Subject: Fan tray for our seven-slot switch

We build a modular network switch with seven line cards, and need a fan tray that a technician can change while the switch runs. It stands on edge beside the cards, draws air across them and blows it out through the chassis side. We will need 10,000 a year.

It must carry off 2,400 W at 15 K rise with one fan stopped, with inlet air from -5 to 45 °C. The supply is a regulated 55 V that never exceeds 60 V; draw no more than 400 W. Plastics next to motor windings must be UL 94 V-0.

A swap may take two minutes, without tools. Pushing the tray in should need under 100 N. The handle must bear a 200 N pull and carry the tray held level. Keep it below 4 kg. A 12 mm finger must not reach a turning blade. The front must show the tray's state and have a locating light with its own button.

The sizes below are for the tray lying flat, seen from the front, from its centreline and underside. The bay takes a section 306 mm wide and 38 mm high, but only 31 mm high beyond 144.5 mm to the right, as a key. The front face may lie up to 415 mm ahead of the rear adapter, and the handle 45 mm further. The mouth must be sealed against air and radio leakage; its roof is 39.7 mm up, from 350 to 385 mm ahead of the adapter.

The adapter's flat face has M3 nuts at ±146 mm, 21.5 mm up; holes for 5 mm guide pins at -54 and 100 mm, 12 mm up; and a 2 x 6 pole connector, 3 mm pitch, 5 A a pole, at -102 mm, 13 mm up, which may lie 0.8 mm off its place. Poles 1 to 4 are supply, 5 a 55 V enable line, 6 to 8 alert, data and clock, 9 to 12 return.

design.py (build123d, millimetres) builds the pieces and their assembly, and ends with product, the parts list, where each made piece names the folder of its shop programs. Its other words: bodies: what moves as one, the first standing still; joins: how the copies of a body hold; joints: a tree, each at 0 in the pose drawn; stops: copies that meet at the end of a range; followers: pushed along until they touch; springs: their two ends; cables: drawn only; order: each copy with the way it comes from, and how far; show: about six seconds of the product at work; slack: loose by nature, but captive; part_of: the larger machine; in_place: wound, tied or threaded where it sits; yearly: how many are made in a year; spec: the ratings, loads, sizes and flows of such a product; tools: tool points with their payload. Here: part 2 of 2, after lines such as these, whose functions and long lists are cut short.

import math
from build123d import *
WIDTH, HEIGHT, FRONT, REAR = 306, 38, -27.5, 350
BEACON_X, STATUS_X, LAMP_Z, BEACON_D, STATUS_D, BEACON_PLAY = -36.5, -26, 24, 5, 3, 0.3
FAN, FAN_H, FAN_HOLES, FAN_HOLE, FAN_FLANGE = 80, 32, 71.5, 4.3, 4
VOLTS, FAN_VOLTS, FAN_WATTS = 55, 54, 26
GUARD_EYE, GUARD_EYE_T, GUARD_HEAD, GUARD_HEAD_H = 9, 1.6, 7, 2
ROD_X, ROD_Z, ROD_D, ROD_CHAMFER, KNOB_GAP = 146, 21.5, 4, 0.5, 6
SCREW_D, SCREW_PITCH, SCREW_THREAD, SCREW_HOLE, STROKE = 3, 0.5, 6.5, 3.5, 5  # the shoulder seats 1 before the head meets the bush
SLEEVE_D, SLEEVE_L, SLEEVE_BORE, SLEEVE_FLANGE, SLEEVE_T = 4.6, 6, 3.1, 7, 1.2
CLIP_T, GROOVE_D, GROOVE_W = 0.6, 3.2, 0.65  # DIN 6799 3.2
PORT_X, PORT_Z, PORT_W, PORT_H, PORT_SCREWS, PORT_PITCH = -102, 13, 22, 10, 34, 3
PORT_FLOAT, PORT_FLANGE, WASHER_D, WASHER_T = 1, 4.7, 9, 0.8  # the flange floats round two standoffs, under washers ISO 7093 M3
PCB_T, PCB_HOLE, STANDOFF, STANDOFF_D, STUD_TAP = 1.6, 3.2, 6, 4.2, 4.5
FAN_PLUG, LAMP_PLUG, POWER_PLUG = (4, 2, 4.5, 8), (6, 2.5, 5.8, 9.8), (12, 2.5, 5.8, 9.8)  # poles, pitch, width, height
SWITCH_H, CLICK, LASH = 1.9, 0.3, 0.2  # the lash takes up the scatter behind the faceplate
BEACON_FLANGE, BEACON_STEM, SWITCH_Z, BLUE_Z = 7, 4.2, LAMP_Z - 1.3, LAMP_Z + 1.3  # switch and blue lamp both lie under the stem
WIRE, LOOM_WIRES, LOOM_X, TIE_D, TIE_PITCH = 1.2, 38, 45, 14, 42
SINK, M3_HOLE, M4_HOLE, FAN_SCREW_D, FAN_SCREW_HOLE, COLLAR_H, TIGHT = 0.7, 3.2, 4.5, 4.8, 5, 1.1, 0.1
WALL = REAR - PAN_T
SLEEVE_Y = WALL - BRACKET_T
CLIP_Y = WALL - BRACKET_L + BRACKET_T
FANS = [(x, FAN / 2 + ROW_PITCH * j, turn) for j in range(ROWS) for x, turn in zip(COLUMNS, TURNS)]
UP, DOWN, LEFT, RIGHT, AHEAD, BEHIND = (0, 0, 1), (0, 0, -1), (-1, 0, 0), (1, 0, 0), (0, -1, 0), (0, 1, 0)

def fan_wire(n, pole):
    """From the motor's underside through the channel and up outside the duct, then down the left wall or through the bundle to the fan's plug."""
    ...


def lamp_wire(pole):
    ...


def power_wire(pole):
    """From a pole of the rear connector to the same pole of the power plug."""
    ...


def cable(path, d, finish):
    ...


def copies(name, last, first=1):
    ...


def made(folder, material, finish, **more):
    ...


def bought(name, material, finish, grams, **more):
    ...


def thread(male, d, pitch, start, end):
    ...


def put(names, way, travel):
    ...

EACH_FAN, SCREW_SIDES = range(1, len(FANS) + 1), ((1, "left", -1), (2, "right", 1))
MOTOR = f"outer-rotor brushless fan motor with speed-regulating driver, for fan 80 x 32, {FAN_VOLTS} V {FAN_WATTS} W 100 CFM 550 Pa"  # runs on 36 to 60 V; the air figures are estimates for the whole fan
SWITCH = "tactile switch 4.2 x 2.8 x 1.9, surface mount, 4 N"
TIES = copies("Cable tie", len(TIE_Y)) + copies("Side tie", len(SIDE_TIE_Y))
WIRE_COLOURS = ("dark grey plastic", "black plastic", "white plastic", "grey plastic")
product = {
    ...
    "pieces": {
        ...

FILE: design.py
        "Screw head": made("screw_head", "cold-heading steel C10C", "zinc steel"),
        "Knob": made("knob", "PC-ABS", "#ececec plastic"),
        "Bush": made("bush", "cold-heading steel C10C", "zinc steel"),
        "Thrust sleeve": made("thrust_sleeve", "bolt steel 23MnB4", "blackened steel"),
        "Spring": made("spring", "stainless steel 304", "stainless steel"),
        "Screw bracket": made("screw_bracket", "galvanised steel DX51D", "zinc steel"),
        "Guide pin": made("guide_pin", "cold-heading steel C10C", "zinc steel", set=True),

        "Fan frame": made("fan_frame", "PBT-GF30 V0", "#77787a plastic"),
        "Impeller": made("impeller", "PBT-GF30 V0", "#8c8d8f plastic"),
        "Control board": made("control_board", "FR4", "green"),
        "Lamp board": made("lamp_board", "FR4", "green"),
        "Beacon button": made("beacon_button", "PC", "clear"),
        "Light pipe": made("light_pipe", "PC", "clear"),
        "Fan motor stator": bought(MOTOR, "steel and copper", "black plastic", 62),
        "Fan motor rotor": bought(MOTOR, "steel, with a bonded magnet", "zinc steel", 48),
        "Inlet guard": bought("wire finger guard for fan 80, rings 8 apart, 3.5 high", "steel", "zinc steel", 17),
        "Guard screw": bought("thread-forming fan screw 4.8 x 8, pan head 7 x 2, cross recess", "steel", "zinc steel", 1.6, threads=[thread(True, FAN_SCREW_D, -1.6, (0, 0, -GUARD_EYE_T), (0, 0, -8))]),
        "Fan screw": bought("thread-forming fan screw 4.8 x 8, countersunk head 6.4 x 0.8, cross recess", "steel", "zinc steel", 1.1, threads=[thread(True, FAN_SCREW_D, -1.6, (0, 0, -1), (0, 0, -8))]),
        "Chassis screw": bought("countersunk screw M3 x 4, small head 4.6 x 0.8, cross recess, locking patch", "steel", "zinc steel", 0.3, threads=[thread(True, 3, 0.5, (0, 0, -0.85), (0, 0, -4))]),
        "Handle screw": {"bought": "ISO7045 M4x8"},  # with a locking patch
        "Board screw": {"bought": "ISO7045 M3x5"},  # with a locking patch
        "Standoff": {"bought": "STANDOFF M3x6"},
        "Weld standoff": bought("capacitor-discharge weld stud 5 x 6 with inner thread M3", "mild steel", "zinc steel", 0.6, threads=[thread(False, 3, 0.5, (0, 0, STANDOFF), (0, 0, STANDOFF - STUD_TAP))]),
        "E-clip": {"bought": "DIN6799 3.2"},
        "Washer": bought("large or penny washer ISO7093 M3, 9 x 0.8, zinc steel", "steel", "zinc steel", 0.35),
        "Fan plug": bought("wire-to-board header with plug, 4 poles, 2 mm pitch, 100 V 2 A", "pa66", "white plastic", 0.5),
        "Fuse": bought("surface-mount fuse 7.4 x 3.1 x 2.6, time-lag, 125 V 1 A", "pbt", "white plastic", 0.1),
        "Lamp plug": bought("wire-to-board header with plug, 6 poles, 2.5 mm pitch, 250 V 3 A", "pa66", "white plastic", 1),
        "Power plug": bought("wire-to-board header with plug, 12 poles, 2.5 mm pitch, 250 V 3 A a pole", "pa66", "white plastic", 1.6),
        "Rear connector": bought("blind-mate panel connector, 2 x 6 poles, 3 mm pitch, 5 A a pole, staggered pins", "pbt", "black plastic", 7),
        "Switch body": bought(SWITCH, "pa6", "black plastic", 0.04),
        "Switch button": bought(SWITCH, "pom", "grey plastic", 0.01),
        **{name: bought("cable tie 2.5 x 100, nylon, 80 N", "pa66", "white plastic", 0.3, flexible=True) for name in ("Cable tie", "Side tie")},
    },
    "bodies": {
        "tray": ["Pan-1"],
        **{f"rotor {k}": [f"Fan motor rotor-{k}", f"Impeller-{k}"] for k in EACH_FAN},
        **{f"{side} screw": [f"Thumb screw-{k}", f"Screw head-{k}", f"Knob-{k}", f"E-clip-{k}"] for k, side, _ in SCREW_SIDES},
        "connector": ["Rear connector-1"],
        "button": ["Beacon button-1"],
        "plunger": ["Switch button-1"],
    },
    "joins": [
        ["Gasket-1", "Faceplate-1", "glue"],  # by its own conductive adhesive
        ["Grip-1", "Handle-1", "overmould"],
        *[[f"Knob-{k}", f"Screw head-{k}", "overmould"] for k in (1, 2)],
        *[[f"Thumb screw-{k}", f"Screw head-{k}", "press"] for k in (1, 2)],  # on a knurl, which carries torque and no clamp load
        *[[name, "Faceplate-1", "press"] for name in copies("Bush", 2)],
        *[[name, "Faceplate-1", "weld"] for name in copies("Weld standoff", 2)],  # capacitor discharge, before plating and painting
        *[[name, "Pan-1", "press"] for name in copies("Standoff", 8)],  # self-clinching
        *[[name, "Pan-1", "stake"] for name in copies("Guide pin", 2)],
        *[[f"Fan motor stator-{k}", f"Fan frame-{k}", "glue"] for k in EACH_FAN],
        *[[f"Impeller-{k}", f"Fan motor rotor-{k}", how] for k in EACH_FAN for how in ("press", "glue")],  # the land centres it; glue fills the gap below the land
        ["Light pipe-1", "Faceplate-1", "press"],
        *[[name, "Pan-1", "tie"] for name in TIES],
        *[[name, "Control board-1", "solder"] for name in copies("Fuse", 12) + copies("Fan plug", 12) + ["Lamp plug-1", "Power plug-1"]],  # only the headers; the plugs pull off
        *[[name, "Lamp board-1", "solder"] for name in ("Lamp plug-2", "Switch body-1")],
    ],
    "joints": [
        *[{"name": f"fan {k}", "type": "hinge", "on": "tray", "moves": f"rotor {k}", "at": [x, y, FAN_H / 2], "axis": UP} for k, (x, y, _) in zip(EACH_FAN, FANS)],
        # free once undone; in the switch their tips screw into the adapter's nuts
        *[{"name": side, "type": "turn-slide", "on": "tray", "moves": f"{side} screw", "at": [s * ROD_X, FRONT, ROD_Z], "axis": BEHIND, "range": [0, STROKE]} for _, side, s in SCREW_SIDES],
        # the connector lies loose but captive: besides turning a little, it shifts by its float every way along the wall
        {"name": "float", "type": "hinge", "on": "tray", "moves": "connector", "at": [PORT_X, WALL, PORT_Z], "axis": BEHIND, "range": [-3, 3], "slack": True},
        {"name": "beacon", "type": "slide", "on": "tray", "moves": "button", "at": [BEACON_X, FRONT, LAMP_Z], "axis": BEHIND, "range": [-LASH, CLICK]},
        {"name": "switch", "type": "slide", "on": "tray", "moves": "plunger", "at": [BEACON_X, FRONT, SWITCH_Z], "axis": BEHIND, "range": [0, CLICK]},
    ],
    "followers": [{"joint": "switch", "between": ["Switch button-1", "Beacon button-1"], "toward": -1}],  # the switch's own dome returns both
    "stops": [
        *[{"joint": f"{side}.slide", "at": 0, "between": [f"E-clip-{k}", f"Screw bracket-{k}"]} for k, side, _ in SCREW_SIDES],
        *[{"joint": f"{side}.slide", "at": STROKE, "between": [f"Thumb screw-{k}", f"Thrust sleeve-{k}"]} for k, side, _ in SCREW_SIDES],
        {"joint": "beacon", "at": -LASH, "between": ["Beacon button-1", "Faceplate-1"]},
        {"joint": "switch", "at": CLICK, "between": ["Switch button-1", "Switch body-1"]},
    ],
    "springs": [{"copy": f"Spring-{k}", "from": [f"{side} screw", [s * ROD_X, CLIP_Y + CLIP_T, ROD_Z]], "to": ["tray", [s * ROD_X, SLEEVE_Y - SLEEVE_T, ROD_Z]]} for k, side, s in SCREW_SIDES],
    "cables": [
        *[cable(fan_wire(k - 1, pole), WIRE, WIRE_COLOURS[pole]) for k in EACH_FAN for pole in range(4)],
        *[cable(lamp_wire(pole), WIRE, WIRE_COLOURS[pole % 4]) for pole in range(6)],
        *[cable(power_wire(pole), 1.6, WIRE_COLOURS[pole % 2]) for pole in range(POWER_PLUG[0])],
    ],

    "order": [  # grip and knobs are moulded in place, and the leads are plugged in as their fans go in
        put("Pan-1", UP, 50),
        put(copies("Standoff", 8), BEHIND, 10), put(copies("Guide pin", 2), BEHIND, 10),
        put("Screw bracket-1", AHEAD, 30), put("Screw bracket-2", LEFT, 15),
        put(copies("Chassis screw", 10, 9), LEFT, 8), put(copies("Chassis screw", 12, 11), RIGHT, 8),
        {"group": "handle", "steps": [put("Handle-1", UP, 50), put("Grip-1", UP, 20)]},
        {"group": "lamps", "steps": [put("Lamp board-1", UP, 50), put(["Switch body-1", "Switch button-1"], AHEAD, 10), put("Lamp plug-2", BEHIND, 10)]},
        {"group": "front", "steps": [
            put("Faceplate-1", UP, 50), put(copies("Weld standoff", 2), BEHIND, 20), put(copies("Bush", 2), AHEAD, 10),
            put("@handle", AHEAD, 10), put(copies("Handle screw", 2), BEHIND, 20),
            put(["Beacon button-1", "Light pipe-1"], BEHIND, 20), put("@lamps", BEHIND, 20), put(copies("Board screw", 8, 7), BEHIND, 20)]},
        put("@front", AHEAD, 25),
        put(copies("Chassis screw", 4), DOWN, 8), put(copies("Chassis screw", 6, 5), LEFT, 8), put(copies("Chassis screw", 8, 7), RIGHT, 8),
        *[step for k, _, s in SCREW_SIDES for step in (
            {"group": f"thumb screw {k}", "steps": [put(f"Screw head-{k}", UP, 50), put(f"Knob-{k}", AHEAD, 20), put(f"Thumb screw-{k}", BEHIND, 10)]},
            {"group": f"spring {k}", "steps": [put(f"Thrust sleeve-{k}", UP, 50), put(f"Spring-{k}", AHEAD, 10)]},
            {"put": [f"@spring {k}"], "path": [[-12 * s, 0, 0], [0, -12, 0], [0, 0, 25]]}, put(f"@thumb screw {k}", AHEAD, 390), put(f"E-clip-{k}", (-s, 0, 0), 10))],
        put("Rear connector-1", AHEAD, 15), put(copies("Washer", 2), AHEAD, 10), put(copies("Board screw", 10, 9), AHEAD, 10),
        {"group": "control", "steps": [put("Control board-1", UP, 50), put(copies("Fuse", 12) + copies("Fan plug", 12) + ["Lamp plug-1", "Power plug-1"], AHEAD, 10)]},
        put("@control", AHEAD, 20), {"put": copies("Board screw", 6), "path": [[0, -15, 0], [0, 0, 40]]},
        *[step for k in EACH_FAN for step in (  # each finished fan is balanced with putty in two planes, to grade G6.3, before it goes in
            {"group": f"fan {k}", "steps": [put(f"Fan frame-{k}", UP, 50), put([f"Fan motor stator-{k}", f"Fan motor rotor-{k}"], UP, 35), put(f"Impeller-{k}", UP, 30)]},
            put(f"@fan {k}", UP, 45))],
        put(copies("Fan screw", 48), DOWN, 10),
        put(copies("Inlet guard", 12), UP, 10), put(copies("Guard screw", 48), UP, 10),
        {"put": TIES, "in_place": "tied"},
        put("Gasket-1", UP, 10),
    ],
    "show": [
        {"move": {f"{side}.{way}": to for _, side, _ in SCREW_SIDES for way, to in (("slide", STROKE), ("turn", 360 * STROKE / SCREW_PITCH))}, "seconds": 2.5},
        {"move": {"beacon": CLICK}, "seconds": 0.3}, {"light": True, "move": {"beacon": 0}, "seconds": 0.3},
        {"move": {f"fan {k}": 1800 for k in EACH_FAN}, "seconds": 3.5, "steady": True},
    ],
    "spec": {
        "volts": VOLTS, "watts": 330, "grams": 3480,
        "mates": [["Fan frame-1", "fan 80"], ["Thumb screw-1", "M3"]],
        "swap": {"pull": AHEAD, "grip": "Grip-1", "release": "left", "tools": False, "undo": copies("Thumb screw", 2)},  # both screws release it
        "air": {"in": UP, "watts": 2400, "rise": 15, "inlet": 45},
        "floats": {"Rear connector-1": PORT_FLOAT},
        "loads": [{"on": "Grip-1", "newtons": 200, "way": AHEAD}, {"on": "Grip-1", "newtons": 100, "way": DOWN}],
    },
}
